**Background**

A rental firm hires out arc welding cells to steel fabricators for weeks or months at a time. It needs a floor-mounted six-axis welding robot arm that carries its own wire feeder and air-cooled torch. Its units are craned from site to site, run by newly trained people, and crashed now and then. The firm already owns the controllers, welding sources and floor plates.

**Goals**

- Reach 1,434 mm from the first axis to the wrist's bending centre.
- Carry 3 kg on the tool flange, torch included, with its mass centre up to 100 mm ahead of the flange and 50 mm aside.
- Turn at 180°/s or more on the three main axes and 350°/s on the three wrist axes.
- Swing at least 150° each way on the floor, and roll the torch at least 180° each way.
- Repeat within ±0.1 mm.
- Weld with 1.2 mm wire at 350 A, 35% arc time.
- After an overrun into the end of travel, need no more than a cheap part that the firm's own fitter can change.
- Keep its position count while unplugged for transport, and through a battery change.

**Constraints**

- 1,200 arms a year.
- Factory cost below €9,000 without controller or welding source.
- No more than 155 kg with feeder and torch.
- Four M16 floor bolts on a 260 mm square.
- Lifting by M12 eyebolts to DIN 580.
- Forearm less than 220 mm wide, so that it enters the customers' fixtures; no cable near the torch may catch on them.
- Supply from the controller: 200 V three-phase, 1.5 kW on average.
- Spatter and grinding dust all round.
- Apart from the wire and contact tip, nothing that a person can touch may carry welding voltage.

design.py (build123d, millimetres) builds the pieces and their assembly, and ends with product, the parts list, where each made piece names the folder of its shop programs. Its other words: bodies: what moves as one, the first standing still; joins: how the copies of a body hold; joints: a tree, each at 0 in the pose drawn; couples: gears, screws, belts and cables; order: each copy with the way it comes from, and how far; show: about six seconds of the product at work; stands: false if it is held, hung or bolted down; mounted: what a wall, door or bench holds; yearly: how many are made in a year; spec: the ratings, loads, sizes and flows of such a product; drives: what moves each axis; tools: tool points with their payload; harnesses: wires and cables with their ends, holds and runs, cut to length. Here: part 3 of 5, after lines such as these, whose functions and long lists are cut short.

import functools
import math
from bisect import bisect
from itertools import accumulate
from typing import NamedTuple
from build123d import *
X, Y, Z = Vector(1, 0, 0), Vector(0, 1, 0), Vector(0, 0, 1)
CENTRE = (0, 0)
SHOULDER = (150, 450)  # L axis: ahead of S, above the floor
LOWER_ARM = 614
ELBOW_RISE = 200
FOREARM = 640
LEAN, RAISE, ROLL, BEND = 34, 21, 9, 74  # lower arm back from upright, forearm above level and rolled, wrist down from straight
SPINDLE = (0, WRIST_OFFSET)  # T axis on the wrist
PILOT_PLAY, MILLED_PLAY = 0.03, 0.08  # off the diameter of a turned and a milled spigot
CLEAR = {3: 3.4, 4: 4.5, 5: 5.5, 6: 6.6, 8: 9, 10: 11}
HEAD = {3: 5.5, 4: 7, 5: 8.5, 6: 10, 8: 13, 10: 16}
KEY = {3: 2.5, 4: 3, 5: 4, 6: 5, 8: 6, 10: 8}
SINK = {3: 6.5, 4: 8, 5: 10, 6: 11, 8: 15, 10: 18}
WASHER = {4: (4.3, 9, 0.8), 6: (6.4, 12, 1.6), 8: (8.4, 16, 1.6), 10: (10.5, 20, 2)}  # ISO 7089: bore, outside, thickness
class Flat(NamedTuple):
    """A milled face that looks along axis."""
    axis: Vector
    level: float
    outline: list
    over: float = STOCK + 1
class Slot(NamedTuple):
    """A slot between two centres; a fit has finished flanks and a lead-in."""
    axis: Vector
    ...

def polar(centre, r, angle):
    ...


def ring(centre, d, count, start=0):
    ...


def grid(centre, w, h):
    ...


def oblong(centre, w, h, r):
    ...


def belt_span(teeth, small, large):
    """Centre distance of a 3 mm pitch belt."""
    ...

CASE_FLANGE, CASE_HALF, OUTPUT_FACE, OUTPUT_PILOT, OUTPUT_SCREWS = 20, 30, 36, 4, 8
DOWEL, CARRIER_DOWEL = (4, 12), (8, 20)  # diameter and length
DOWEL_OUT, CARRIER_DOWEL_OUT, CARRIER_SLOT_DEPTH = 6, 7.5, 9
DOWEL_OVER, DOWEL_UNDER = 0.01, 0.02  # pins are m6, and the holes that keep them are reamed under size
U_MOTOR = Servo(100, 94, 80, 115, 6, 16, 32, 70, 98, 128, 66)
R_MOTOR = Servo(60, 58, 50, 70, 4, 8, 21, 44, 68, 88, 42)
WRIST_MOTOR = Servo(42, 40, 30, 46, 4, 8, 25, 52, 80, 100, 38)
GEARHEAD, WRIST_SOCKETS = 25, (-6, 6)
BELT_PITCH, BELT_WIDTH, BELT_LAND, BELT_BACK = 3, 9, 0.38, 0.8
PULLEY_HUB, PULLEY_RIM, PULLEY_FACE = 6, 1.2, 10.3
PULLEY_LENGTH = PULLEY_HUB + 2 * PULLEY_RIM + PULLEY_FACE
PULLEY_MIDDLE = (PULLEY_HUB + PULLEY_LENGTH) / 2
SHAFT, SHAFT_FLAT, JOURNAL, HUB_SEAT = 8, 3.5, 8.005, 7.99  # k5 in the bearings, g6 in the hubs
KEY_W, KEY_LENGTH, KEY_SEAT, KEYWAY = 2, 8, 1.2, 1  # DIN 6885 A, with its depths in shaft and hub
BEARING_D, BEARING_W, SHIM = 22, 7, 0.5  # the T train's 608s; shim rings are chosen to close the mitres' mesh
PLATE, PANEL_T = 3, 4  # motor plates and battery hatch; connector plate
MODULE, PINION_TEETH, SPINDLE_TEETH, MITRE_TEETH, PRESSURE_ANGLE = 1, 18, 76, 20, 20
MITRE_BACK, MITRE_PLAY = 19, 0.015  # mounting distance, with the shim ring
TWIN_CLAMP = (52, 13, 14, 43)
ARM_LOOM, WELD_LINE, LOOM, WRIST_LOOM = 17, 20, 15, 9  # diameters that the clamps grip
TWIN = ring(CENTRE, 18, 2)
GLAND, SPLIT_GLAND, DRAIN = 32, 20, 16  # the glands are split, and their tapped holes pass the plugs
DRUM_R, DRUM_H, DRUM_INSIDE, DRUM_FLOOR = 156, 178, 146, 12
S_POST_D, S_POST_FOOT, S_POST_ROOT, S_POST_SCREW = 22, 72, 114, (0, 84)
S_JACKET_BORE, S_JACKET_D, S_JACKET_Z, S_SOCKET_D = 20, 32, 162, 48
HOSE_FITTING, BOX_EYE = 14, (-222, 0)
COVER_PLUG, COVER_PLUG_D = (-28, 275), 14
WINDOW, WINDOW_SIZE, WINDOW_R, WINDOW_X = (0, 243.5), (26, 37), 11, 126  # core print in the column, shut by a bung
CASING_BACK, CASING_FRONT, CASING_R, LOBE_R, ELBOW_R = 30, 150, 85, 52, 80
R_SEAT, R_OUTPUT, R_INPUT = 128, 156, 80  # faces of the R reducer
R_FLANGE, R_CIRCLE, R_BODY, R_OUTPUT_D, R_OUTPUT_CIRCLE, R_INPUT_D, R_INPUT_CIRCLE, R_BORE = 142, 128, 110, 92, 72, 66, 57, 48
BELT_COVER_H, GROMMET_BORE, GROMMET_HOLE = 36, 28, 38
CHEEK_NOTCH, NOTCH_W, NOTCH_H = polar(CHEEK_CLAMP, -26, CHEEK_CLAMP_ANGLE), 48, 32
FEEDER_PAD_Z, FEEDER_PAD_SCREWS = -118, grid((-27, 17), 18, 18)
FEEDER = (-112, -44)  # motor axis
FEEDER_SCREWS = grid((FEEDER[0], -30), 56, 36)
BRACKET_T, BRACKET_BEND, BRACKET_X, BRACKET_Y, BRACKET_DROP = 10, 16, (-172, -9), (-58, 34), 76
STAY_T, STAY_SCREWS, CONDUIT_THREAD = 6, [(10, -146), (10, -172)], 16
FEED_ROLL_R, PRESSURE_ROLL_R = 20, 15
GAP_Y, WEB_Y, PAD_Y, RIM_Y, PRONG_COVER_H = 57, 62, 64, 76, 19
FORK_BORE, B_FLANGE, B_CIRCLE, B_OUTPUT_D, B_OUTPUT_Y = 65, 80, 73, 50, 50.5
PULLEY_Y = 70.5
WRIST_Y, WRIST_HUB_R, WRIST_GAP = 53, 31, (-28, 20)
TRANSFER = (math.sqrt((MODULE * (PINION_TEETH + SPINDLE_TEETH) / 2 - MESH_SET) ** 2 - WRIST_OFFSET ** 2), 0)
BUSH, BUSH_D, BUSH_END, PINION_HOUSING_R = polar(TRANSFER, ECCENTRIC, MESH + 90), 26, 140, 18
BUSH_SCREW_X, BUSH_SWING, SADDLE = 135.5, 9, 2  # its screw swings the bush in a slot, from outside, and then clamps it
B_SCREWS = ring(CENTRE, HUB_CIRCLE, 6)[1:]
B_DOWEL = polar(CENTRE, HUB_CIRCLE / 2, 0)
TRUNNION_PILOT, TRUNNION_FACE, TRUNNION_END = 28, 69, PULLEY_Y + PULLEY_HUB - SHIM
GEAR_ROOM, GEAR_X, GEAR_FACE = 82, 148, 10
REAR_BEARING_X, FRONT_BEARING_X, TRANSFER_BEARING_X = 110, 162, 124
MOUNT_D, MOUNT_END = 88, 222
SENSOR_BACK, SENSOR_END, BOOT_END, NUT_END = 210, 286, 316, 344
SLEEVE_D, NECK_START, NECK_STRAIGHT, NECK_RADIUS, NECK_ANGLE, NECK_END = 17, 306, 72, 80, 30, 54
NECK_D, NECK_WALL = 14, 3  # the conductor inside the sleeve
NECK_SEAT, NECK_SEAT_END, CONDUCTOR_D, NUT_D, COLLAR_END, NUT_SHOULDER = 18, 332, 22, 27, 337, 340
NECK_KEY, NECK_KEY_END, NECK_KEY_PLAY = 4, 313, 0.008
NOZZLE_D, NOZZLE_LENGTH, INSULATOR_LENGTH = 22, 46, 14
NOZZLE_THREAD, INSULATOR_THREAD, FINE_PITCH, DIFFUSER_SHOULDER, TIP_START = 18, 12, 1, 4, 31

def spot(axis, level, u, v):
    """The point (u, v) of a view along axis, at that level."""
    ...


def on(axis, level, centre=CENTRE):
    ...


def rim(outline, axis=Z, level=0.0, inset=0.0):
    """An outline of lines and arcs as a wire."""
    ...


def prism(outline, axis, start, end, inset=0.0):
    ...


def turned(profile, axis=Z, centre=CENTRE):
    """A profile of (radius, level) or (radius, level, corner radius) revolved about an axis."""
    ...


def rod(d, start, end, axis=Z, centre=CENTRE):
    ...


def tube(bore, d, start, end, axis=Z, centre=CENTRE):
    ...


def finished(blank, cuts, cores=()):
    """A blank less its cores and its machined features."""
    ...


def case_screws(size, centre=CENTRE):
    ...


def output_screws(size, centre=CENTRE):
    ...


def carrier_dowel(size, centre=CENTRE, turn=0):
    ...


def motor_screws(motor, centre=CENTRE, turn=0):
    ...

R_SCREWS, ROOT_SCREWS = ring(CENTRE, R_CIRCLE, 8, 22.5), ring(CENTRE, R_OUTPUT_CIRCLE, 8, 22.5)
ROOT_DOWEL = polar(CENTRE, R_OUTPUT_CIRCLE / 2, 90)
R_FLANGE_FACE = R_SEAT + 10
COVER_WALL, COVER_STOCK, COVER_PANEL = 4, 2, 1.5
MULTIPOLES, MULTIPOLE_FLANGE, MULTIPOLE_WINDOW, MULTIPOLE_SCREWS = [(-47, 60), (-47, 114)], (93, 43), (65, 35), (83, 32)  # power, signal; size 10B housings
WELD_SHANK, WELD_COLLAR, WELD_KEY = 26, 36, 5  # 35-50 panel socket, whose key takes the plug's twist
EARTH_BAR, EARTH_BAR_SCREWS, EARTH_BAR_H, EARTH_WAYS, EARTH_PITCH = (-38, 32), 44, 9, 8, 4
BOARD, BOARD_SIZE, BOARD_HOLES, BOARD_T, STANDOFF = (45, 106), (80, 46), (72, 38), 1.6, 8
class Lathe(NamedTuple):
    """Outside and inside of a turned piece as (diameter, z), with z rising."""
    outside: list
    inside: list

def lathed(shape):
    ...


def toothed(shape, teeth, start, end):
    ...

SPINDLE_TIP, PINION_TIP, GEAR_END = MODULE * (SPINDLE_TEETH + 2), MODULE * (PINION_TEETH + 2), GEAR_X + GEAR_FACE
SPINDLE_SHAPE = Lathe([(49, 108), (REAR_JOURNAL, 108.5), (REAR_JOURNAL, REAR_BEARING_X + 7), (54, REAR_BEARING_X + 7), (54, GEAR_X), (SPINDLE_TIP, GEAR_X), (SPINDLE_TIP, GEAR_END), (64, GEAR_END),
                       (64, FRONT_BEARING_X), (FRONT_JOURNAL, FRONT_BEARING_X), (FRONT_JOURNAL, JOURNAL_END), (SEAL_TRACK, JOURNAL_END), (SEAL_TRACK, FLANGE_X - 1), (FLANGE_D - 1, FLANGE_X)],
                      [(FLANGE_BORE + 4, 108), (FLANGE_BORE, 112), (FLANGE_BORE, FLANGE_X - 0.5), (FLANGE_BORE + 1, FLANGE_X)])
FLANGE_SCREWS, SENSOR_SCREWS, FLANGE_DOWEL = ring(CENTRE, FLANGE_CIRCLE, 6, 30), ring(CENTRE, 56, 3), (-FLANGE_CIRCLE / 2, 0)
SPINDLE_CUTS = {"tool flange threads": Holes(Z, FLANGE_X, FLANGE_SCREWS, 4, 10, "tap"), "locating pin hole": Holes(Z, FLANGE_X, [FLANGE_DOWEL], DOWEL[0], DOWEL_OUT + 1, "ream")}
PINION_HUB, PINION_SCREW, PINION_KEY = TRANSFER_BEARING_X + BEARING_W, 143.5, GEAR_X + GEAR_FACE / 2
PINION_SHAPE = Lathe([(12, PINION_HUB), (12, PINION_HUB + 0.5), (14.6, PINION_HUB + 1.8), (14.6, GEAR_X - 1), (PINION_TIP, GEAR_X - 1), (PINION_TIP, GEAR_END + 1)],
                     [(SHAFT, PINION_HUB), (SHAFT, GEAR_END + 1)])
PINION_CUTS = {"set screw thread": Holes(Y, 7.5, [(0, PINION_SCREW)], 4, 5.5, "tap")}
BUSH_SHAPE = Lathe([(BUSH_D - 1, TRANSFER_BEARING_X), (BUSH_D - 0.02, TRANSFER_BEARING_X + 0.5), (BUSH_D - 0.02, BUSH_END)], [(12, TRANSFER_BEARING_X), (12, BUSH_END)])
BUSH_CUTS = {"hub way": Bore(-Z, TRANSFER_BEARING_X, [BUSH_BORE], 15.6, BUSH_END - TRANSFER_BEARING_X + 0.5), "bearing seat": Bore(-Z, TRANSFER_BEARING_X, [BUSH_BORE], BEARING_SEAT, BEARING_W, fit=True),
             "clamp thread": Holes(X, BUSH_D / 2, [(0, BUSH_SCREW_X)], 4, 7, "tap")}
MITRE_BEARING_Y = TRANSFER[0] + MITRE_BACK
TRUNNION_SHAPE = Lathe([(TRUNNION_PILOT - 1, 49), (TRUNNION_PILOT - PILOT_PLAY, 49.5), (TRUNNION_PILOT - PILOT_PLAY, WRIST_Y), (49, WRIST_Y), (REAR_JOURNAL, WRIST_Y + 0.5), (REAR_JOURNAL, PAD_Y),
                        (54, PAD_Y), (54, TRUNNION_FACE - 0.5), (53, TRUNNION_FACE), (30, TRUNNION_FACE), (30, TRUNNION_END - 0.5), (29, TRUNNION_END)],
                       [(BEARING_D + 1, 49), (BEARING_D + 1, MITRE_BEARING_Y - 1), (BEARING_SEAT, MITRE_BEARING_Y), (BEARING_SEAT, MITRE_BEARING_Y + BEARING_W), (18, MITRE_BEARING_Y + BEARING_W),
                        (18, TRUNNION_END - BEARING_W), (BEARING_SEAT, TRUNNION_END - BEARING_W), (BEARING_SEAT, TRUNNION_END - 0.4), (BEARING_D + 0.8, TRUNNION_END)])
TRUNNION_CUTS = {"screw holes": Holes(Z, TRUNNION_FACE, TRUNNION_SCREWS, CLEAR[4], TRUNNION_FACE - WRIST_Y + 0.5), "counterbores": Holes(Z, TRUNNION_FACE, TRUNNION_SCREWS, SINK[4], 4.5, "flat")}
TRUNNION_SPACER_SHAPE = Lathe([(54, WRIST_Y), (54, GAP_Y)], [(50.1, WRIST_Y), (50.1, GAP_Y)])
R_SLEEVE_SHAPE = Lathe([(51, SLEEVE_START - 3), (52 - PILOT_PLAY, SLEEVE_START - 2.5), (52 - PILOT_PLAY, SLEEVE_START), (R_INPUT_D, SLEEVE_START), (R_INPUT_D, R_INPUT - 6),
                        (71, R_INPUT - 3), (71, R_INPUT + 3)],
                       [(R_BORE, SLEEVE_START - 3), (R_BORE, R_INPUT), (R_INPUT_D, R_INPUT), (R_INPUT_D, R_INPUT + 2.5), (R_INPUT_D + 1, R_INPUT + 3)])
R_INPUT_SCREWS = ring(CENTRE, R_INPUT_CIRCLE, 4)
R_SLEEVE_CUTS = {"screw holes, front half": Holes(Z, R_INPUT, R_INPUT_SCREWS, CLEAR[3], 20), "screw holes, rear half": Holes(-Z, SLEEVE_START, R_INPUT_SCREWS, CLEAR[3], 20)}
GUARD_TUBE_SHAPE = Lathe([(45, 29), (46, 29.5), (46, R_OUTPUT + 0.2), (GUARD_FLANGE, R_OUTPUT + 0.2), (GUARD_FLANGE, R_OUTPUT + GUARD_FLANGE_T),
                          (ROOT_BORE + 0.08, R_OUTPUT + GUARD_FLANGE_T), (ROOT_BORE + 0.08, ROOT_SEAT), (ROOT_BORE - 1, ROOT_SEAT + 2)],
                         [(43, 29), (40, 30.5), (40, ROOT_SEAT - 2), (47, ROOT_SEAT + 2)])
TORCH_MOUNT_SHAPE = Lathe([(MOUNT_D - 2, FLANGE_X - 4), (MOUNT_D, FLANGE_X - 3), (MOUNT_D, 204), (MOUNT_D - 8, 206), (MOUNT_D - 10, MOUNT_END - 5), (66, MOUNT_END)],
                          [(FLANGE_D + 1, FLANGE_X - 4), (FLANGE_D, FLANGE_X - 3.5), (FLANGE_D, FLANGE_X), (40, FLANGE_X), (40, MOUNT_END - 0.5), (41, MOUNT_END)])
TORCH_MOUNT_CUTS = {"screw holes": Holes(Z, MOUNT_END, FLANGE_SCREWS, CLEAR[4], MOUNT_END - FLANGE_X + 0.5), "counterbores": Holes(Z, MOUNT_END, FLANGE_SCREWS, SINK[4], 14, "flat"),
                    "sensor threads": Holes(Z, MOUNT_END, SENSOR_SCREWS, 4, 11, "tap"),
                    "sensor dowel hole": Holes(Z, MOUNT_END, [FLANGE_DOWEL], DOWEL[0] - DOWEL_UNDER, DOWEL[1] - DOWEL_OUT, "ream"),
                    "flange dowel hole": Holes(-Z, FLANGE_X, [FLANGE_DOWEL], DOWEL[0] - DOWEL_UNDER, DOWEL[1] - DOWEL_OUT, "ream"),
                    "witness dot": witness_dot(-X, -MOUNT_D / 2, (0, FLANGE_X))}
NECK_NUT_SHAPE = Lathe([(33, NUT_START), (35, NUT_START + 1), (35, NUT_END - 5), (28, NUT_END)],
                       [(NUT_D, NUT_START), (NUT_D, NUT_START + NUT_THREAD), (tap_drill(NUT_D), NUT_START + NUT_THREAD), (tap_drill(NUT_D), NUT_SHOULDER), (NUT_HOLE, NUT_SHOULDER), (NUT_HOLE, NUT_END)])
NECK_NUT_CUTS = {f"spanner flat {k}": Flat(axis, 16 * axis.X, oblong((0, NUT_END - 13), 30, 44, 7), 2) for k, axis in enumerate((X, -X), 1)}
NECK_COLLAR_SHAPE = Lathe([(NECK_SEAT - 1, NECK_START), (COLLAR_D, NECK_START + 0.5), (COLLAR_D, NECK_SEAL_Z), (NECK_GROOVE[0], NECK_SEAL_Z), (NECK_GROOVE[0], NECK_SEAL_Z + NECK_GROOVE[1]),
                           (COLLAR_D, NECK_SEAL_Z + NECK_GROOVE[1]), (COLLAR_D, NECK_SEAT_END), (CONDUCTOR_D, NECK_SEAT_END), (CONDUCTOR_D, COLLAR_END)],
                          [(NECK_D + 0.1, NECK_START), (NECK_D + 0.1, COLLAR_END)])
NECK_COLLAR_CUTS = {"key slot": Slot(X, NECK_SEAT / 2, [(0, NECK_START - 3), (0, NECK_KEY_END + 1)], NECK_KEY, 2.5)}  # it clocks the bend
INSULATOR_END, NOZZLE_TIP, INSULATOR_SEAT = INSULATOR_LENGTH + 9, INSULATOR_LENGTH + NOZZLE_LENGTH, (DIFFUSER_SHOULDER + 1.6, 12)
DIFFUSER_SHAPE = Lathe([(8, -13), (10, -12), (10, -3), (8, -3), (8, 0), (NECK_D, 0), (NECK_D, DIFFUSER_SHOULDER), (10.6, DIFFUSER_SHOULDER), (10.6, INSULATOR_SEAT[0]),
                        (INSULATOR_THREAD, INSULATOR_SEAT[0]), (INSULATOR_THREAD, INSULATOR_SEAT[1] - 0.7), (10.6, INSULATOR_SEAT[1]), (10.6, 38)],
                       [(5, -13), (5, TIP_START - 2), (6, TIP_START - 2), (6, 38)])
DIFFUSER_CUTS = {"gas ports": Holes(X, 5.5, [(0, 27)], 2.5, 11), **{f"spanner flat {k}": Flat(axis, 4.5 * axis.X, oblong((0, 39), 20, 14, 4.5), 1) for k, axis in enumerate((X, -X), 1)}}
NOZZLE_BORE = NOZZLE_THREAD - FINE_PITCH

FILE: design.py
GAS_NOZZLE_SHAPE = Lathe([(NOZZLE_D, INSULATOR_LENGTH), (NOZZLE_D, NOZZLE_TIP - 8), (NOZZLE_D - 3, NOZZLE_TIP)],
                         [(NOZZLE_THREAD, INSULATOR_LENGTH), (NOZZLE_THREAD, INSULATOR_END + 2), (NOZZLE_BORE, INSULATOR_END + 2), (NOZZLE_BORE, NOZZLE_TIP - 10), (16, NOZZLE_TIP - 2), (16, NOZZLE_TIP)])
S_POST_SHAPE = Lathe([(S_POST_D - 2, S_POST_FOOT), (S_POST_D - PILOT_PLAY, S_POST_FOOT + 1), (S_POST_D - PILOT_PLAY, S_JACKET_Z), (S_JACKET_BORE, S_JACKET_Z), (S_JACKET_BORE, DRUM_H - 1),
                      (S_JACKET_BORE - 2, DRUM_H)], [(0, S_POST_FOOT), (0, DRUM_H)])


def make_s_stop_post():
    return lathed(S_POST_SHAPE)


def make_spindle():
    return finished(toothed(SPINDLE_SHAPE, SPINDLE_TEETH, GEAR_X, GEAR_END), SPINDLE_CUTS)


def keyway(start, end):
    return block((SHAFT / 2, 0), 2 * KEYWAY, KEY_W, start, end)


def key_seat(z):
    return Slot(X, SHAFT / 2, ring((0, z), KEY_LENGTH - KEY_W, 2, 90), KEY_W, KEY_SEAT)


def set_screw_flat(z):
    return Flat(Y, SHAFT_FLAT, oblong((0, z), 18, 6, 2.6), 1)


def make_pinion():
    return finished(toothed(PINION_SHAPE, PINION_TEETH, GEAR_X - 1, GEAR_END + 1), PINION_CUTS, [keyway(PINION_HUB, GEAR_END + 1)])


def make_eccentric_bush():
    return finished(lathed(BUSH_SHAPE), BUSH_CUTS)


def make_trunnion():
    return finished(lathed(TRUNNION_SHAPE), TRUNNION_CUTS)


def make_trunnion_spacer():
    return lathed(TRUNNION_SPACER_SHAPE)


def make_r_input_sleeve():
    return finished(lathed(R_SLEEVE_SHAPE), R_SLEEVE_CUTS)


def make_guard_tube():
    return lathed(GUARD_TUBE_SHAPE)


def make_torch_mount():
    return finished(lathed(TORCH_MOUNT_SHAPE), TORCH_MOUNT_CUTS)


def make_neck_nut():
    return finished(lathed(NECK_NUT_SHAPE), NECK_NUT_CUTS)


def make_neck_collar():
    return finished(lathed(NECK_COLLAR_SHAPE), NECK_COLLAR_CUTS)


def make_diffuser():
    return finished(lathed(DIFFUSER_SHAPE), DIFFUSER_CUTS)


def make_gas_nozzle():
    return lathed(GAS_NOZZLE_SHAPE)


MITRE_SCREW, MITRE_KEY, T_PULLEY_Y = 15, 13.5, PULLEY_Y + PULLEY_MIDDLE


def shaft_shape(start, end, first, last, body=()):
    """Hub seats at both ends, and journals from first to last with the body between them."""
    return Lathe([(SHAFT - 1, start), (HUB_SEAT, start + 0.5), (HUB_SEAT, first), (JOURNAL, first), *body, (JOURNAL, last), (HUB_SEAT, last), (HUB_SEAT, end - 0.5), (SHAFT - 1, end)],
                 [(0, start), (0, end)])


def hub_seats(*places):
    return {title: cut for k, (key_z, screw_z) in enumerate(places, 1) for title, cut in ((f"key seat {k}", key_seat(key_z)), (f"set screw flat {k}", set_screw_flat(screw_z)))}


TRANSFER_D, TRANSFER_SHOULDERS = 12, (MITRE_BACK + BEARING_W, TRANSFER_BEARING_X)
TRANSFER_SHAFT_SHAPE = shaft_shape(8, GEAR_END + 1, MITRE_BACK, PINION_HUB, list(zip((JOURNAL, TRANSFER_D, TRANSFER_D, JOURNAL), sorted(2 * TRANSFER_SHOULDERS))))
TRANSFER_SHAFT_CUTS = hub_seats((MITRE_KEY, MITRE_SCREW), (PINION_KEY, PINION_SCREW))
MITRE_SHAFT_SHAPE = shaft_shape(44, 89, MITRE_BEARING_Y, TRUNNION_END)
MITRE_SHAFT_CUTS = hub_seats((TRANSFER[0] + MITRE_KEY, TRANSFER[0] + MITRE_SCREW), (T_PULLEY_Y, T_PULLEY_Y))


def make_transfer_shaft():
    return finished(lathed(TRANSFER_SHAFT_SHAPE), TRANSFER_SHAFT_CUTS)


def make_mitre_shaft():
    return finished(lathed(MITRE_SHAFT_SHAPE), MITRE_SHAFT_CUTS)


NECK_TIP = Pos(NECK_RADIUS, 0, NECK_STRAIGHT) * Rot(0, NECK_ANGLE, 0) * Pos(-NECK_RADIUS, 0, NECK_END)
NECK_THREAD = 15.5


def swan_neck(bore, d, start, beyond):
    """A tube along the neck's centre line, from start to so far beyond its end."""
    with BuildPart() as part:
        with BuildLine(Plane.XZ):
            Line((0, start), (0, NECK_STRAIGHT))
            bow = CenterArc((NECK_RADIUS, NECK_STRAIGHT), NECK_RADIUS, 180, -NECK_ANGLE)
            PolarLine(bow @ 1, NECK_END + beyond, 90 - NECK_ANGLE)
        with BuildSketch(Plane.XY.offset(start)):
            Circle(d / 2)
            Circle(bore / 2, mode=Mode.SUBTRACT)
        sweep()
    return part.part


def make_torch_neck():
    return fused(swan_neck(NECK_D - 2 * NECK_WALL, NECK_D, 0, 0), less=[NECK_TIP * rod(10, -NECK_THREAD, 1)])


# ================================================================ bought units
def fused(*solids, less=()):
    with BuildPart() as part:
        for solid in solids:
            add(solid)
        if less:
            add(list(less), mode=Mode.SUBTRACT)
    return part.part


def rods(d, start, end, centres, axis=Z):
    return [rod(d, start, end, axis, c) for c in centres]


def hexagon(flats, start, end):
    return prism(ring(CENTRE, flats / math.cos(math.pi / 6), 6), Z, start, end)


def block(centre, w, h, start, end, r=0, axis=Z):
    return prism(oblong(centre, w, h, r), axis, start, end)


def make_screw(d, length):
    head, tip = HEAD[d] / 2, min(0.12 * d, 0.6)
    return fused(turned([(0, -length), (d / 2 - tip, -length), (d / 2, tip - length), (d / 2, 0), (head, 0), (head, 0.9 * d), (0.9 * head, d), (0, d)]), less=[hexagon(KEY[d], 0.45 * d, d)])


def make_set_screw(d, length):
    return fused(turned([(0, -length), (0.36 * d, -length), (d / 2, 0.14 * d - length), (d / 2, 0), (0, 0)]), less=[hexagon(d / 2, -0.4 * length, 0)])


def make_dowel(d, length):
    r = (d + DOWEL_OVER) / 2
    return turned([(0, 0), (0.4 * d, 0), (r, 0.1 * d), (r, length - 0.1 * d), (0.4 * d, length), (0, length)])


def make_washer(d):
    bore, outside, thickness = WASHER[d]
    return tube(bore, outside, 0, thickness)


def make_parallel_key():
    with BuildPart() as part:
        with BuildSketch():
            SlotOverall(KEY_LENGTH, KEY_W)
        extrude(amount=KEY_W)
    return part.part


def ball_row(bore, d, width, play):
    inner, outer = 0.37 * bore + 0.13 * d + play, 0.05 * bore + 0.45 * d
    return turned([(inner, 0.25 * width + play, 0.5), (outer, 0.25 * width + play), (outer, 0.75 * width - play), (inner, 0.75 * width - play, 0.5)])


def make_outer_ring(bore, d, width):
    return fused(tube(0.42 * bore + 0.58 * d, d, 0, width), ball_row(bore, d, width, 0.02))


def make_inner_ring(bore, d, width):
    return fused(tube(bore, 0.66 * bore + 0.34 * d, 0, width), less=[ball_row(bore, d, width, 0)])


def make_lip_seal(bore, d, width):
    return turned([(bore / 2, 1), (bore / 2 + 1.5, 1), (bore / 2 + 2.5, width - 1.5), (d / 2 - 1.5, width - 1.5), (d / 2 - 1.5, 0), (d / 2, 0), (d / 2, width), (bore / 2 + 1, width), (bore / 2, 2)])


def make_o_ring(size):
    return Solid.make_torus(size.body / 2 - 0.6, 1)


def key(shaft, start, end, play=0.0):
    return block((shaft / 2, 0), 5 + 2 * play, round(shaft / 3), start, end)


def flange_thickness(motor):
    return 12 if motor.flange > 90 else 8


def make_stator(motor):
    """The flange lies on z = 0 and the shaft points up."""
    t, small = flange_thickness(motor), motor.thread == 4
    with BuildPart() as part:
        add(block(CENTRE, motor.flange, motor.flange, -t, 0, 0.12 * motor.flange))
        add(block(CENTRE, motor.body, motor.body, -motor.stator, -t, 0.12 * motor.body if small else 0.36 * motor.body))
        add(rod(motor.pilot - PILOT_PLAY, 0, 2.5 if small else 5))
        if motor is R_MOTOR:
            add(block((motor.body / 2 + 5, 0), 12, 20, -43, -12, 1))  # sockets
        add(rods(motor.thread if small else CLEAR[motor.thread], -t, 0, motor_screws(motor)), mode=Mode.SUBTRACT)
        add([rod(0.55 * motor.body, -motor.stator, -t), rod(motor.shaft + 0.06, -t, 5)], mode=Mode.SUBTRACT)
    return part.part


def make_rotor(motor, length=None):
    end = length or motor.shaft_length
    with BuildPart() as part:
        add(rod(motor.shaft, -motor.brake - 8, end))
        add(rod(0.55 * motor.body - 1, 3 - motor.stator, -flange_thickness(motor) - 0.2))  # magnets
        add(rod(0.6 * motor.body, -motor.stator - 4, -motor.stator - 0.2))  # brake disc
        add(rod(0.6 * motor.cap, -motor.brake - 8, -motor.brake - 6))  # code disc
        if motor.shaft > SHAFT:
            add(key(motor.shaft, 10, end - 2))
            add(rod(6, end - 16, end), mode=Mode.SUBTRACT)
        elif not length:
            add(block((SHAFT_FLAT + 2, 0), 4, SHAFT, 3, end), mode=Mode.SUBTRACT)
    return part.part


def power_socket(motor):
    return motor.body / 2 + 12, 0, -(motor.stator + motor.brake) / 2


def encoder_socket(motor):
    return motor.cap / 2 + 12, 0, -(motor.brake + motor.encoder) / 2


def make_brake(motor):
    with BuildPart() as part:
        add(block(CENTRE, motor.body - 1, motor.body - 1, -motor.brake, -motor.stator, (0.12 if motor.thread == 4 else 0.36) * motor.body))
        if motor.shaft > SHAFT:
            x, _, z = power_socket(motor)
            add(rod(20 if motor is U_MOTOR else 26, x - 14, x, X, (0, z)))
        add([rod(0.6 * motor.body + 2, -motor.stator - 4.2, -motor.stator), rod(motor.shaft + 0.06, -motor.brake, -motor.stator)], mode=Mode.SUBTRACT)
    return part.part


def make_encoder(motor):
    with BuildPart() as part:
        add(turned([(0, -motor.encoder), (motor.cap / 2 - 1, -motor.encoder, 4), (motor.cap / 2, -motor.brake), (0, -motor.brake)]))
        if motor.shaft > SHAFT:
            x, _, z = encoder_socket(motor)
            add(rod(14, x - 15, x, X, (0, z)))
        add(rod(0.75 * motor.cap, -motor.brake - 10, -motor.brake), mode=Mode.SUBTRACT)
        if motor is WRIST_MOTOR:
            add([block((0, v), 10.3, h, -motor.encoder, 6.5 - motor.encoder) for v, h in zip(WRIST_SOCKETS, (7.2, 5.3))], mode=Mode.SUBTRACT)  # power and encoder sockets
    return part.part


def make_gearhead_case():
    side = WRIST_MOTOR.flange
    return fused(block(CENTRE, side, side, -GEARHEAD, 0, 5), rod(WRIST_MOTOR.pilot - PILOT_PLAY, 0, 2.5),
                 less=[rod(WRIST_MOTOR.pilot, -GEARHEAD, -8), rod(SHAFT + 0.06, -8, 3), *rods(4, -8, 0, motor_screws(WRIST_MOTOR))])


def make_gearhead_carrier():
    blank = fused(rod(29, 2.7 - GEARHEAD, -8.2), rod(SHAFT, -9, WRIST_MOTOR.shaft_length), less=[rod(SHAFT + 0.4, -GEARHEAD, -12)])
    return finished(blank, hub_seats((T_PULLEY_Y - PAD_Y, T_PULLEY_Y - PAD_Y)))


def cranks(size):
    return ring(CENTRE, size.crank_circle, 3)


def posts(size):
    return ring(CENTRE, 0.8 * size.output, 3, 60)


def make_reducer_case(size):
    """The flange's seat lies on z = 0 and the output looks up; the ring pins stand in the waist."""
    body, seat, waist = size.body / 2 - PILOT_PLAY, size.output / 2 + 9, size.output / 2 + 5
    return fused(turned([(seat, -CASE_HALF), (body - 1, -CASE_HALF), (body, 1 - CASE_HALF), (body, -11.4), (body - 1.6, -11.4), (body - 1.6, -8.6), (body, -8.6), (body, 0),
                         (size.flange / 2, 0), (size.flange / 2, CASE_FLANGE, 1), (body, CASE_FLANGE), (body, CASE_HALF), (seat, CASE_HALF), (seat, 15), (waist, 15),
                         (waist, -15), (seat, -15)]), less=rods(CLEAR[size.case_thread], 0, CASE_FLANGE, case_screws(size)))


def make_reducer_carrier(size):
    d = size.output - 2 * PILOT_PLAY
    return fused(turned([(19, 15), (d / 2, 15), (d / 2, OUTPUT_FACE - 0.6), (d / 2 - 0.6, OUTPUT_FACE), (19, OUTPUT_FACE)]), *rods(0.17 * d, -15, 15, posts(size)), tube(38, d, -CASE_HALF, -15),
                 less=[*rods(size.output_thread, OUTPUT_FACE - 16, OUTPUT_FACE, output_screws(size)), *rods(10, -19, 19, cranks(size)),
                       rod(CARRIER_DOWEL[0], OUTPUT_FACE + CARRIER_DOWEL_OUT - CARRIER_DOWEL[1], OUTPUT_FACE, Z, carrier_dowel(size))])


def make_cycloid_disc(size):
    return fused(tube(22, size.output + 9, 0, 9), less=[*rods(0.17 * size.output + 3, 0, 9, posts(size)), *rods(18, 0, 9, cranks(size))])


def make_crankshaft(size):
    return fused(rod(10, -19, 19), rod(18, -15, 15), rod(size.crank_circle - 14.6, -4, 4))


def make_main_bearing(size):
    return tube(size.output + 0.04, size.output + 18, 0, 10)


def make_input_gear(size, motor):
    floor = size.motor_gap - motor.shaft_length
    return fused(rod(14, -5, floor), rod(size.shaft + 13, floor - 8, size.motor_gap - 7),
                 less=[rod(CLEAR[6], -5, floor), rod(size.shaft, floor, size.motor_gap), key(size.shaft, floor, size.motor_gap, 0.2)])


def make_r_reducer_housing():
    body = (R_BODY - PILOT_PLAY) / 2
    return fused(turned([(28.05, R_INPUT + 10), (body - 1, R_INPUT + 10), (body, R_INPUT + 11), (body, R_SEAT), (R_FLANGE / 2, R_SEAT), (R_FLANGE / 2, R_FLANGE_FACE), (body, R_FLANGE_FACE),
                         (body, CASING_FRONT), (R_OUTPUT_D / 2 + 0.05, CASING_FRONT), (R_OUTPUT_D / 2 + 0.05, R_SEAT + 2), (28.05, R_SEAT + 2)]),
                 less=[*rods(CLEAR[5], R_SEAT, R_FLANGE_FACE, R_SCREWS), *rods(SINK[5], R_FLANGE_FACE - 5, R_FLANGE_FACE, R_SCREWS)])


def make_r_reducer_output():
    return fused(tube(56.4, R_OUTPUT_D - PILOT_PLAY, R_SEAT + 2.2, R_OUTPUT),
                 less=[*rods(6, R_OUTPUT - 12, R_OUTPUT, ROOT_SCREWS), rod(DOWEL[0], R_OUTPUT + DOWEL_OUT - DOWEL[1], R_OUTPUT, Z, ROOT_DOWEL)])


def make_r_wave_generator():
    return fused(tube(R_BORE, 56, R_INPUT, R_OUTPUT - 3), tube(R_BORE, R_INPUT_D - PILOT_PLAY, R_INPUT, R_INPUT + 9.7), less=rods(3, R_INPUT, R_INPUT + 8, R_INPUT_SCREWS))


def make_b_reducer_housing():
    return fused(rod(FORK_BORE - PILOT_PLAY, WRIST_Y + 2, PAD_Y), rod(B_FLANGE, PAD_Y, PAD_Y + 6),
                 less=[rod(B_OUTPUT_D + 0.1, WRIST_Y, PAD_Y + 3), rod(SHAFT + 0.06, PAD_Y, PULLEY_Y), *rods(CLEAR[3], PAD_Y, PULLEY_Y, ring(CENTRE, B_CIRCLE, 8, 22.5))])


def make_b_reducer_output():
    return fused(rod(B_OUTPUT_D - PILOT_PLAY, B_OUTPUT_Y, PAD_Y + 2.8), less=[rod(43, 61, PAD_Y + 3), *rods(4, B_OUTPUT_Y, B_OUTPUT_Y + 9.5, B_SCREWS), rod(DOWEL[0], B_OUTPUT_Y, B_OUTPUT_Y + DOWEL[1] - DOWEL_OUT, Z, B_DOWEL)])


def make_b_wave_generator():
    return fused(rod(42.6, 61.2, PAD_Y + 2.8), rod(SHAFT, PAD_Y, 88), less=[block((SHAFT_FLAT + 2, 0), 4, SHAFT, PULLEY_Y, 88)])


def pitch_radius(teeth):
    return teeth * BELT_PITCH / (2 * math.pi)


def make_pulley(teeth, bore=SHAFT, keyed=False):
    """The hub's end lies on z = 0; a keyed pulley has no hub, and one with a large bore has screw holes in its place and one flange only."""
    r, low = pitch_radius(teeth) - BELT_LAND, PULLEY_HUB + PULLEY_RIM
    grooves = [polar(CENTRE, r - sunk, 360 * k / teeth + math.degrees(s / r)) for k in range(teeth) for s, sunk in ((-1, 0), (-0.6, 1.25), (0.6, 1.25), (1, 0))]
    with BuildPart() as part:
        add(prism(grooves, Z, low, PULLEY_LENGTH))
        add([rod(2 * r + 4, z, z + PULLEY_RIM) for z in ((PULLEY_HUB, low + PULLEY_FACE) if bore == SHAFT else (PULLEY_HUB,))])
        if keyed:
            add([keyway(0, PULLEY_LENGTH), rod(4, 0, r + 1, Y, (0, PULLEY_MIDDLE))], mode=Mode.SUBTRACT)
        elif bore == SHAFT:
            add(rod(16, 0, PULLEY_HUB))
            add(rod(4, 0, 9, X, (0, PULLEY_HUB / 2)), mode=Mode.SUBTRACT)
        else:
            add(rods(CLEAR[3], 0, PULLEY_LENGTH, R_INPUT_SCREWS), mode=Mode.SUBTRACT)
        add(rod(bore, 0, PULLEY_LENGTH), mode=Mode.SUBTRACT)
    return part.part


def make_belt(belt):
    """The motor's pulley turns about the origin, the driven one on +x; teeth on the free runs only."""
    span, small, large = belt_span(*belt), pitch_radius(belt[1]), pitch_radius(belt[2])
    lean = math.degrees(math.asin((large - small) / span))
    run = lambda s, h: polar(polar(CENTRE, small + h, 90 + lean), s, lean)
    free = span * math.cos(math.radians(lean))
    teeth = [run(s + u, -BELT_LAND - deep) for s in range(12, int(free) - 10, BELT_PITCH) for u, deep in ((-1, 0), (-0.45, 1.15), (0.45, 1.15), (1, 0))]
    with BuildPart() as part:
        with BuildSketch(Plane.XY.offset(PULLEY_HUB + PULLEY_RIM + (PULLEY_FACE - BELT_WIDTH) / 2)):
            for h, between, mode in ((BELT_BACK, [], Mode.ADD), (-BELT_LAND, teeth, Mode.SUBTRACT)):
                upper = [run(0, h), *between, run(free, h)]
                lower = [(u, -v) for u, v in upper]
                add(Face(Wire([*Wire.make_polygon(upper, close=False).edges(), Edge.make_three_point_arc(upper[-1], (span + large + h, 0), lower[-1]),
                               *Wire.make_polygon(lower[::-1], close=False).edges(), Edge.make_three_point_arc(lower[0], (-small - h, 0), upper[0])])), mode=mode)
        extrude(amount=BELT_WIDTH, dir=Z)
    return part.part


def make_mitre_gear():
    """The pitch cone's apex is the origin, with a tooth on +x; the flanks are spherical involutes."""
    pitch = math.pi / 4
    base = math.asin(math.sin(pitch) * math.cos(math.radians(PRESSURE_ANGLE)))
    unwound = lambda cone: math.acos(min(math.cos(cone) / math.cos(base), 1)) / math.sin(base) - math.acos(min(math.tan(base) / math.tan(cone), 1))
    half = lambda cone: math.degrees((math.pi - MITRE_PLAY / MODULE) / (2 * MITRE_TEETH) + unwound(pitch) - unwound(cone))
    flank = [(math.tan(cone), half(cone)) for cone in map(math.radians, (40, 41.7, 42.7, 43.8, 45, 46.3, 47.6, 49))]
    outline = [polar(CENTRE, r, 360 * k / MITRE_TEETH + a) for k in range(MITRE_TEETH) for r, a in [(r, -a) for r, a in flank] + flank[::-1]]
    back = MITRE_BACK - SHIM
    with BuildPart() as part:
        loft([Face(rim([(u * z, v * z) for u, v in outline], Z, z)) for z in (5, 12)], ruled=True)
        add(turned([(0, 7.8), (6, 7.8), (7.6, 6.2), (10.9, 9.1), (8, 12), (0, 12)]), mode=Mode.INTERSECT)
        add(rod(15.8, 11, back))
        add([rod(SHAFT, 0, back), keyway(0, back), rod(4, 0, 9, Y, (0, MITRE_SCREW))], mode=Mode.SUBTRACT)
    return part.part


def make_saddle_washer():
    return fused(tube(4.3, 12, -1.5, SADDLE), less=[rod(2 * PINION_HOUSING_R, -7, 7, X, (0, -PINION_HOUSING_R))])


def make_clamp_half(size, bore):
    """The cable runs along y on the split, z = 0."""
    width, height, length, screws = size
    return fused(block(CENTRE, width, length, -height, 0, 3), less=[*rods(bore, -length, length, TWIN if size is TWIN_CLAMP else [CENTRE], Y), *rods(CLEAR[4], -height, 0, ring(CENTRE, screws, 2))])


def make_gland(thread, holes):
    r = thread / 2
    return fused(rod(thread, -9, 0), hexagon(thread + 4, 0, 5), turned([(0, 5), (r, 5), (r, 15, 2), (0, 15)]),
                 less=[*(rod(bore, -9, 15, Z, (u, 0)) for u, bore in holes.items()), rod(thread - 7, -9, 1), rod(thread - 7, 11, 15)])


BOOT_R, BOOT_BEND = 28, 60
BOOT_MOUTH = Pos(BOOT_R, 0, 3) * Rot(0, BOOT_BEND, 0) * Pos(-BOOT_R, 0, 0)


def make_loom_boot():
    """Slit along its back, so that it wraps round the finished looms; the port keeps it shut."""
    with BuildPart() as part:
        with BuildSketch(Plane.XY.offset(3)):
            Circle(22)
            Circle(19, mode=Mode.SUBTRACT)
        revolve(axis=Axis((BOOT_R, 0, 3), Y), revolution_arc=BOOT_BEND)
        add(turned([(19, -11), (21.5, -11), (23.5, -6), (22, -6), (22, 0), (25, 0), (25, 3), (19, 3)]))  # its bead catches under the wall
        add(BOOT_MOUTH * fused(rod(45, 0, 10), less=rods(ARM_LOOM, 0, 10, TWIN)))
        add((rod(4 * BOOT_R, -0.1, 0.1, Y, (BOOT_R, 3)) - rod(2 * BOOT_R - 12, -0.1, 0.1, Y, (BOOT_R, 3))), mode=Mode.SUBTRACT)
    return part.part


def make_loom_seal():
    """Fills the elbow cover's notch. The looms run along y and go in through slits from below; the cover's wall sits in the groove on top."""
    ways = [(u, TWIN_CLAMP[1]) for u, _ in TWIN]
    with BuildPart() as part:
        add(rod(NOTCH_W + 1.8, 0, NOTCH_H + 3) & block((0, -2), 60, 10, 0, NOTCH_H + 3))
        add([*rods(ARM_LOOM, -8, 4, ways, Y), *(block((u, 0), 0.2, 20, 0, v) for u, v in ways), block((0, -2), 60, 4.2, NOTCH_H + 0.2, NOTCH_H + 3)], mode=Mode.SUBTRACT)
    return part.part


def make_grommet():
    bore, r = GROMMET_BORE / 2, GROMMET_HOLE / 2
    return turned([(bore, -3, 1), (r + 3, -3, 1), (r + 3, 0), (r, 0), (r, COVER_WALL), (r + 1.5, COVER_WALL), (r, COVER_WALL + 2), (bore, COVER_WALL + 2, 1)])


def make_blanking_plug():
    r = COVER_PLUG_D / 2
    return turned([(0, 0), (r - 1.5, 0), (r - 1.5, -COVER_WALL - 2), (r - 0.5, -COVER_WALL - 2), (r + 0.6, -COVER_WALL), (r, -COVER_WALL), (r, 0), (r + 2, 0), (r + 2, 2, 1.5), (0, 2)])


def make_window_bung():
    return block(CENTRE, *(size + 0.3 for size in WINDOW_SIZE), 0, 11, WINDOW_R)


def make_hole_plug():
    r = SINK[4] / 2
    return turned([(0, -5), (r - 0.5, -5), (r + 0.15, -4), (r + 0.15, 0), (r - 1, 0), (r - 1, -4), (0, -4)])


POST_COLLAR = 3


def jacket_groove(post):
    """The urethane is cast on the pin and keys into this groove near its tip."""
    return tube(post.thread - 3, post.thread + 1, post.height - 6, post.height - 3)

def make_stop_post(post):
    return fused(rod(post.thread, -post.stud, post.height), rod(post.jacket - 2, 0, POST_COLLAR), less=[hexagon(post.thread / 2, post.height - 7, post.height), jacket_groove(post)])


def make_stop_jacket(post):
    return fused(turned([(post.thread / 2, POST_COLLAR), (post.jacket / 2, POST_COLLAR), (post.jacket / 2, post.height, 1.5), (post.thread / 2, post.height)]), jacket_groove(post))


def make_hose_fitting():
    return fused(rod(6, -5, 0), hexagon(10, 0, 5), rod(10, 5, HOSE_FITTING), less=[rod(3, -5, 5), rod(6, 5, HOSE_FITTING)])


def make_reducer_grease_fitting():
    return fused(turned([(0, -5), (3, -5), (3, 3), (2, 5), (3.2, 7), (2, 10), (0, 10)]), hexagon(7, 0, 3))


def make_drain_plug():
    return fused(rod(DRAIN, -9, 0), rod(21, 0, 3), less=[hexagon(8, -4, 3)])


def make_standoff():
    return fused(hexagon(5.5, 0, STANDOFF), rod(3, -PLATE, 0), less=[rod(3, 2, STANDOFF)])


def make_multipole_socket():
    w, h = MULTIPOLE_WINDOW
    return fused(block(CENTRE, *MULTIPOLE_FLANGE, 0, 4, 4), block(CENTRE, w + 8, 41, 4, 28, 5), block(CENTRE, w - 1, h - 1, -16, 0, 3), *rods(6, -25, 25, [(0, 18)], Y),
                 less=[block(CENTRE, w + 2, h, 12, 28, 3), *rods(CLEAR[4], 0, 4, grid(CENTRE, *MULTIPOLE_SCREWS))])


def make_bulkhead(d, length):
    return fused(rod(d - 0.3, -14, 0), hexagon(d + 3, 0, 5), rod(d, 5, length), less=[rod(0.55 * d, 6, length)])


def make_bulkhead_nut(d):
    return fused(hexagon(d + 4, -PANEL_T - 4, -PANEL_T), less=[rod(d - 0.3, -10, 0)])


def make_welding_socket():
    """The insulating body; its thread takes the nut behind the plate."""
    return fused(rod(WELD_SHANK - 0.3, -14, 0), rod(WELD_KEY - 0.3, 0.5 - PANEL_T, 0, Z, (WELD_SHANK / 2, 0)), turned([(0, 0), (WELD_COLLAR / 2, 0), (WELD_COLLAR / 2 - 1, 20, 2), (0, 20)]),
                 less=[rod(19, -14, 17), rod(15, 17, 20)])


def make_earth_bar():
    ways = [(EARTH_PITCH * (k - (EARTH_WAYS - 1) / 2), 0) for k in range(EARTH_WAYS)]
    return fused(block(CENTRE, EARTH_BAR_SCREWS + 9, 9, 0, 4, 2), block(CENTRE, EARTH_BAR_SCREWS - 9, 9, 4, EARTH_BAR_H),
                 less=[*rods(CLEAR[4], 0, 4, ring(CENTRE, EARTH_BAR_SCREWS, 2)), *rods(3, 1, EARTH_BAR_H, ways)])


FEEDER_FRONT, FEEDER_OUTLET = FEEDER[0] + 43, -52
PLUG_PIN, PLUG_DEPTH, PLUG_LENGTH, PLUG_SCREW, PLUG_FLAT = 14, 16, 22, 6, 6  # power pin; its set screw stands so far in, on a flat at this radius
PLUG_BORE, PLUG_BARREL, PLUG_SEAL = 6, 19, 13.3  # the gas flows round the liner
PLUG_BOOT_PLAY = 0.8  # the pin alone centres the plug; its boot stands free in the sensor's collar
CORE_HOSE, HOSE_SEAL = 7.5, 14
FEEDER_PLUG_DEPTH, FEEDER_PLUG_SEALS, GAS_PORT, LINER_SEAL = 30, (16, 26), 21, 28  # depths along the feeder's pin: its gas port lies between two O-rings, and a third closes on the liner
WIRE_WAY, LINER_D, LINER_WAY, LINER_HEAD = 2, 4.5, 4.7, 8
GAS_WAY, GAS_WAYS = 2.5, ring(CENTRE, 9.4, 2, 90)
SENSOR_LINING, SENSOR_SOCKET, FEEDER_SENSOR_SOCKET = 25, (-16.2, 0), (-22, -8)
SENSOR_COLLAR, SENSOR_BODY = 12, MOUNT_END + 10  # the lining laps the plug's boot; the metal body starts beyond the insulating flange
FEEDER_INLETS, VALVE_SCREWS, VALVE_PORTS = [(-36, -77), (-20, -79), (-48, -60)], [(-37, -56), (-37, -32)], [(-45, -44), (-29, -44)]


def funnel(d, mouth, throat, bore=WIRE_WAY):
    return turned([(0, mouth), (d / 2, mouth), (bore / 2, throat), (0, throat)])


def drillings(d, *points):
    """A passage of straight holes from point to point, each run a little past its corner."""
    ways = [(Vector(a), Vector(b) - Vector(a)) for a, b in zip(points, points[1:])]
    return [Solid.make_cylinder(d / 2 - 0.1 * (k % 2), run.length + d + 1, Plane(start - run.normalized() * (d + 1) / 2, z_dir=run)) for k, (start, run) in enumerate(ways)]


def power_pin(depth, seals):
    """The strands are crimped in its barrel, round the core hose's socket; a rib keeps the boot on."""
    r, barrel, end = PLUG_PIN / 2 - 0.01, PLUG_BARREL / 2, PLUG_LENGTH - 2
    return fused(turned([(0, -depth), (r - 0.5, -depth), (r, 0.5 - depth), (r, 0), (barrel, 0), (barrel, end - 3), (barrel + 0.8, end - 3), (barrel + 0.8, end), (0, end)]),
                 less=[*(tube(PLUG_PIN - 1.6, PLUG_PIN + 1, -z - 0.7, 0.7 - z) for z in seals), block((PLUG_FLAT + 1, 0), 2, PLUG_PIN, -PLUG_SCREW - 3.2, 3.2 - PLUG_SCREW),
                       rod(CORE_HOSE + 0.1, 2, end)])


def make_torch_plug():
    """The core hose turns in an O-ring in its barrel."""
    return fused(power_pin(PLUG_DEPTH, [PLUG_SEAL]),
                 less=[rod(PLUG_BORE, -PLUG_DEPTH, PLUG_LENGTH), funnel(10, -PLUG_DEPTH, 3 - PLUG_DEPTH, PLUG_BORE), rod(CORE_HOSE + 1.6, HOSE_SEAL - 0.7, HOSE_SEAL + 0.7)])


def make_feeder_plug():
    throat, bore = LINER_WAY / 2, PLUG_BORE / 2
    with BuildPart() as part:
        add(power_pin(FEEDER_PLUG_DEPTH, FEEDER_PLUG_SEALS))
        add(turned([(0, -FEEDER_PLUG_DEPTH), (throat, -FEEDER_PLUG_DEPTH), (throat, -GAS_PORT - 5), (bore, -GAS_PORT - 2), (bore, PLUG_LENGTH), (0, PLUG_LENGTH)]), mode=Mode.SUBTRACT)
        add(rod(LINER_D + 1.6, -LINER_SEAL - 0.7, 0.7 - LINER_SEAL), mode=Mode.SUBTRACT)
        add([tube(PLUG_PIN - 2.4, PLUG_PIN + 1, -GAS_PORT - 2, 2 - GAS_PORT), rod(3, -PLUG_PIN, PLUG_PIN, X, (0, -GAS_PORT))], mode=Mode.SUBTRACT)
    return part.part


def make_plug_boot():
    barrel, nose, end = PLUG_BARREL / 2, (CONDUCTOR_D - PLUG_BOOT_PLAY) / 2, PLUG_LENGTH - 2
    return turned([(barrel, 0), (nose, 0), (nose, SENSOR_COLLAR + 0.2), (12, SENSOR_COLLAR + 0.2), (12, PLUG_LENGTH, 1), (barrel, PLUG_LENGTH), (barrel, end), (barrel + 0.8, end),
                   (barrel + 0.8, end - 3), (barrel, end - 3)])


def make_cable_liner_head():
    """With the neck off, the liner is drawn out forward by this head. Between the two power pins it lies in the torch cable's core hose."""
    top = NECK_START - 0.5
    return fused(tube(WIRE_WAY, LINER_D, SENSOR_BACK - PLUG_LENGTH + 2, top), tube(WIRE_WAY, 6, top - LINER_HEAD, top))


def make_cable_liner_tail():
    """It slides in its O-ring as the cable bends, and ends at the feed rolls."""
    tip = FEEDER[0] + 22 - FEEDER_OUTLET
    return turned([(1.5, tip), (1.8, tip), (LINER_D / 2, tip + 1.5), (LINER_D / 2, PLUG_LENGTH - 2), (WIRE_WAY / 2, PLUG_LENGTH - 2), (WIRE_WAY / 2, tip + 2)])


def make_conduit_socket():
    """Takes the usual 11.5 quick-connect nipple of a wire conduit, and keeps the live wire off the stay."""
    return fused(rod(CONDUIT_THREAD, -14, 0), hexagon(22, 0, 5), rod(20, 5, 24), less=[rod(3, -14, 6), funnel(8, 6, 0, 3), rod(11.5, 6, 24)])


def make_feeder_body():
    foot, x = FEEDER_PAD_Z + BRACKET_T, FEEDER[0]
    with BuildPart() as part:
        add(block((x, -30), 74, 52, foot, foot + 16, 6))
        add(block((x, -46), 86, 102, -62, -8, 14, Y))  # worm gear case
        add(rod(62, -66, -62, Y, (x, -FEED_ROLL_R - 14)))
        add(block((x, 4), 86, 76, -14, -7, 8, Y))  # roll plate
        add([block((x + s * 34, 0), 18, 26, -8, 14, 3, Y) for s in (-1, 1)])  # wire guides
        add([rod(26, FEEDER_FRONT - 2, FEEDER_OUTLET, X), rod(12, x - 50, x - 42, X)])
        add(rod(8, -8, 8, Y, (x, PRESSURE_ROLL_R)))
        add(turned([(0, 4), (29.5, 4), (29.5, 43), (38, 46), (38, 124), (37, 124), (37, 126), (38, 126), (38, 162, 8), (0, 162)], Z, FEEDER))  # motor
        add([block((x, 21), 86, 18, 8, 14, 5, Y), turned([(0, 13), (2.5, 13), (2.5, 36), (8, 38), (9, 68, 3), (0, 68)], Z, (x + 34, 11))])  # pressure arm and its knob
        add(rods(4, x - 43, x - 31, VALVE_SCREWS, X), mode=Mode.SUBTRACT)
        add([rod(10.06, -40, 0, Y, (x, -FEED_ROLL_R)), rod(WIRE_WAY, x - 70, x - 20, X), rod(LINER_WAY, x + 20, 0, X), rod(PLUG_PIN, FEEDER_OUTLET - FEEDER_PLUG_DEPTH - 1, 0, X),
             rod(6, 0, 14, Y, (FEEDER_OUTLET - PLUG_SCREW, 0)), rod(5, FEEDER_FRONT - 5, FEEDER_FRONT, X, FEEDER_SENSOR_SOCKET), *rods(6, foot, foot + 12, FEEDER_SCREWS)], mode=Mode.SUBTRACT)
        add(Rot(0, 90, 0) * funnel(7, x - 50, x - 42), mode=Mode.SUBTRACT)
        inlet, (supply, outlet), port = FEEDER_INLETS[1], VALVE_PORTS, FEEDER_OUTLET - GAS_PORT
        add(drillings(4, (FEEDER_FRONT, *inlet), (x - 24, *inlet), (x - 24, supply[0], inlet[1]), (x - 24, *supply), (x - 43, *supply)), mode=Mode.SUBTRACT)  # gas to the valve
        add(drillings(4, (x - 43, *outlet), (port, *outlet), (port, outlet[0], 0), (port, 0, 0)), mode=Mode.SUBTRACT)  # and on to the pin's port
    return part.part


def make_feed_roll():
    return fused(rod(2 * FEED_ROLL_R, -6, 6), rod(10, -39.8, 9), less=[tube(2 * FEED_ROLL_R - 2.2, 50, -0.6, 0.6)])


def make_gas_valve():
    x = FEEDER[0] - 43
    return fused(block((x - 15, -44), 26, 74, -58, -16, 12, Y), block((x - 4, -44), 8, 40, -52, -22, 0, Y),
                 less=[*rods(CLEAR[4], x - 30, x, VALVE_SCREWS, X), *drillings(4, (x, *VALVE_PORTS[0]), (x - 15, *VALVE_PORTS[0]), (x - 15, *VALVE_PORTS[1]), (x, *VALVE_PORTS[1]))])


def make_sensor_flange():
    """Parts the whole torch from the robot's frame."""
    spigot, bore = 20 - PILOT_PLAY / 2, SENSOR_LINING / 2
    return fused(turned([(bore, SENSOR_BACK), (spigot - 0.5, SENSOR_BACK), (spigot, SENSOR_BACK + 0.5), (spigot, MOUNT_END), (33, MOUNT_END), (33, MOUNT_END + 6), (17, MOUNT_END + 6),
                         (17, SENSOR_BODY), (bore, SENSOR_BODY)]),
                 less=[*rods(CLEAR[4], MOUNT_END, MOUNT_END + 6, SENSOR_SCREWS), rod(DOWEL[0], MOUNT_END, MOUNT_END + 6, Z, FLANGE_DOWEL), rod(SINK[4], 0, 21, X, (0, SENSOR_BACK + PLUG_SCREW)),
                       rod(5, SENSOR_BACK, SENSOR_BACK + 5, Z, SENSOR_SOCKET)])


def make_shock_sensor():
    bore = SENSOR_LINING / 2
    with BuildPart() as part:
        add(turned([(bore, SENSOR_BODY), (17, SENSOR_BODY), (17, 238), (23, 238, 1), (23, 249, 1), (20, 249), (20, 252), (23, 254), (23, SENSOR_END, 2), (bore, SENSOR_END)]))
        add([block((-31, v), 20, 5, 239, 248, 2) for v in (-3.5, 3.5)])  # clamp ring's ears
        add([rod(d, *span, Y, (-35, 243.5)) for d, span in ((5, (-6, 8)), (8.5, (-11, -6)))])  # and their bolt
        add(block((-25, 0), 18, 22, 258, SENSOR_END - 3, 4))  # switch housing
        add(prism([(-33, 270), (-38, 270, 2), (-38, 306, 6), (-25, 306), (-25, 303), (-35, 303, 3), (-35, 280), (-33, 280)], Y, -5, 5))  # guard
    return part.part


def make_sensor_lining():
    """Keeps the sensor's body and the neck nut, which runs on its nose, off the welding voltage."""
    return fused(tube(CONDUCTOR_D, SENSOR_LINING, SENSOR_BACK - SENSOR_COLLAR, SENSOR_END), tube(CONDUCTOR_D, NUT_D, SENSOR_END, NECK_SEAT_END - 0.2), less=[rod(7, 0, 21, X, (0, SENSOR_BACK + PLUG_SCREW))])


def make_sensor_conductor():
    """Takes the power pin behind and the keyed neck in front, and passes the cable's liner and the gas between them."""
    r, seat, floor, back = CONDUCTOR_D / 2, NECK_SEAT / 2, NECK_START - 0.5, SENSOR_BACK + PLUG_DEPTH + 1
    with BuildPart() as part:
        add(turned([(0, back), (PLUG_PIN / 2, back), (PLUG_PIN / 2, SENSOR_BACK), (r, SENSOR_BACK), (r, NECK_SEAT_END), (seat + 0.4, NECK_SEAT_END), (seat, NECK_SEAT_END - 1), (seat, floor), (0, floor)]))
        half = (NECK_KEY - NECK_KEY_PLAY) / 2
        add(prism([(-half, floor), (half, floor), (half, NECK_KEY_END, 1.5), (-half, NECK_KEY_END, 1.5)], X, NECK_D / 2 + 0.1, seat + 1))
        add([rod(LINER_WAY, back, floor), *rods(GAS_WAY, back, floor, GAS_WAYS), rod(13, floor - LINER_HEAD, floor), rod(6, 0, r + 1, X, (0, SENSOR_BACK + PLUG_SCREW))], mode=Mode.SUBTRACT)
    return part.part


def make_sensor_boot():
    return turned([(NUT_D / 2, SENSOR_END), (23, SENSOR_END), (23, 294), (19, 298), (22, 302), (17, 307), (19, 311), (16, BOOT_END), (NUT_D / 2, BOOT_END)])


def make_neck_liner():
    """Leads the wire from the sensor to the tip; the gas passes beside its flat collar."""
    mouth = turned([(0, -0.5), (1.7, -0.5), (0.8, 4), (0, 4)])
    return fused(swan_neck(1.7, 3.4, -0.5, TIP_START), tube(3, 7.8, -0.5, 5) & block(CENTRE, 9, 4.2, -1, 6), less=[mouth])


def make_insulator():
    """Its skirt laps the neck's sleeve, and its lip keeps spatter off the nozzle's seat."""
    r, skirt, end = NOZZLE_D / 2, SLEEVE_D / 2 + 0.1, INSULATOR_SEAT[1]
    return turned([(skirt, -1), (r - 1, -1), (r, 1), (r, INSULATOR_LENGTH), (7.4, INSULATOR_LENGTH), (7.4, INSULATOR_END), (8.3, INSULATOR_END), (8.3, INSULATOR_END + 1.5), (5.5, INSULATOR_END + 1.5),
                   (5.5, end), (7.4, end), (7.4, DIFFUSER_SHOULDER), (skirt, DIFFUSER_SHOULDER)])


def make_contact_tip():
    return turned([(0.65, TIP_START + 1.5), (1.2, TIP_START), (3, TIP_START), (3, 38), (4, 38), (4, 52), (2.5, 59), (0.65, 59)])


# ================================================================ frames of the links, as posed
ARM_FRAME = Pos(SHOULDER[0], 0, SHOULDER[1]) * Rot(0, -90 - LEAN, 0)
ELBOW_FRAME = ARM_FRAME * Pos(LOWER_ARM, 0, 0) * Rot(0, 90 + LEAN - RAISE, 0) * Pos(0, 0, ELBOW_RISE)
FOREARM_FRAME = ELBOW_FRAME * Rot(ROLL, 0, 0)
WRIST_FRAME = FOREARM_FRAME * Pos(FOREARM, 0, 0) * Rot(0, BEND, 0)
FRAME = {"base": Pos(), "turret": Pos(), "lower arm": ARM_FRAME, "elbow": ELBOW_FRAME, "forearm": FOREARM_FRAME, "wrist": WRIST_FRAME,
         "torch": WRIST_FRAME * Location(on(X, 0, SPINDLE)) * Rot(0, 0, -90)}  # the neck bends toward the torch's x


def at(link, axis=Z, level=0.0, centre=CENTRE, turn=0):
    """A place on a link: z along axis, x turned in the view along that axis."""
    return FRAME[link] * Location(Plane(spot(axis, level, *centre), x_dir=spot(axis, 0, *polar(CENTRE, 1, turn)), z_dir=axis))


def point(place, *p):
    return [round(v, 3) for v in (place * Pos(*p)).position]


def way(place, v):
    return [round(c, 6) for c in (place * Pos(Vector(v).normalized())).position - place.position]


# ================================================================ copies, in the order of assembly
PLACES, BODIES, JOINS = {}, {"base": []}, []


def put(place, travel, parts, comes=Z):
    """One step: the pieces {name: body} come to their place along its axis."""
    copies = []
    for name, body in parts.items():
        PLACES.setdefault(name, []).append(place)
        copies.append(f"{name}-{len(PLACES[name])}")
        BODIES.setdefault(body, []).append(copies[-1])
    return {"put": copies, "from": way(place, comes), "travel": travel}


def together(*steps):
    return {**steps[0], "put": [copy for step in steps for copy in step["put"]]}


def screws(d, length, link, axis, level, centres, travel=120, body=None):
    return together(*(put(at(link, axis, level, c), travel, {f"Screw M{d}x{length}": body or link}) for c in centres))


def screws_on(d, length, place, level, centres, body, travel=80):
    return together(*(put(place * Pos(*c, level), travel, {f"Screw M{d}x{length}": body}) for c in centres))


def washers(d, link, axis, level, centres, travel=120):
    return together(*(put(at(link, axis, level, c), travel, {f"Washer M{d}": link}) for c in centres))


def dowel(size, place, out, body, into):
    """A pin that is pressed in until it stands so far out of the face at place."""
    step = put(place * Pos(0, 0, out - size[1]), 40, {f"Dowel pin {size[0]}x{size[1]}": body})
    JOINS.append([step["put"][0], into, "press"])
    return step


def stop_posts(name, link, axis, level, centres, travel):
    return [put(at(link, axis, level, c), travel, {f"{name} stop post": link, f"{name} stop jacket": link}) for c in centres]


def group(name, place, travel, first, *steps, comes=Z):
    return {"group": name, "steps": [{"put": first["put"]}, *steps]}, {"put": ["@" + name], "from": way(place, comes), "travel": travel}


def servo(name, place, link, rotor, travel=150):
    return put(place, travel, {f"{name} stator": link, f"{name} rotor": rotor, f"{name} brake": link, f"{name} encoder": link}, -Z)


def reducer(axis, name, size, place, output, case, carrier, gear):
    return group(f"{axis} reducer", place, 250, together(
        put(place, 0, {f"{name} reducer case": case}),
        put(output, 0, {f"{name} reducer carrier": carrier}),
        put(gear, 0, {f"{name} reducer input gear": f"{axis} rotor"}),
        *(put(output * Pos(*c), 0, {f"{name} reducer crankshaft": carrier}) for c in cranks(size)),
        *(put(output * Pos(0, 0, z), 0, {f"{name} reducer disc": carrier}) for z in (-14, 5)),
        *(put(place * Pos(0, 0, z), 0, {f"{name} reducer bearing": case}) for z in (-25, 15)),
        put(place * Pos(0, 0, 25), 0, {f"{name} reducer seal": case})), put(place * Pos(0, 0, -10), 60, {f"{name} O-ring": case}, -Z),
        dowel(CARRIER_DOWEL, output * Pos(*carrier_dowel(size), OUTPUT_FACE), CARRIER_DOWEL_OUT, carrier, f"{name} reducer carrier-{len(PLACES[name + ' reducer carrier'])}"))


def bearing(name, place, travel, outer, inner, shaft, housing=None, comes=Z):
    """Pressed onto its shaft by the inner ring; the outer ring slides into its seat, with retaining compound where a housing is named."""
    step = put(place, travel, {f"Bearing {name} outer ring": outer, f"Bearing {name} inner ring": inner}, comes)
    JOINS.extend([copy, seat, how] for copy, seat, how in zip(step["put"], (housing, shaft), ("glue", "press")) if seat)
    return step
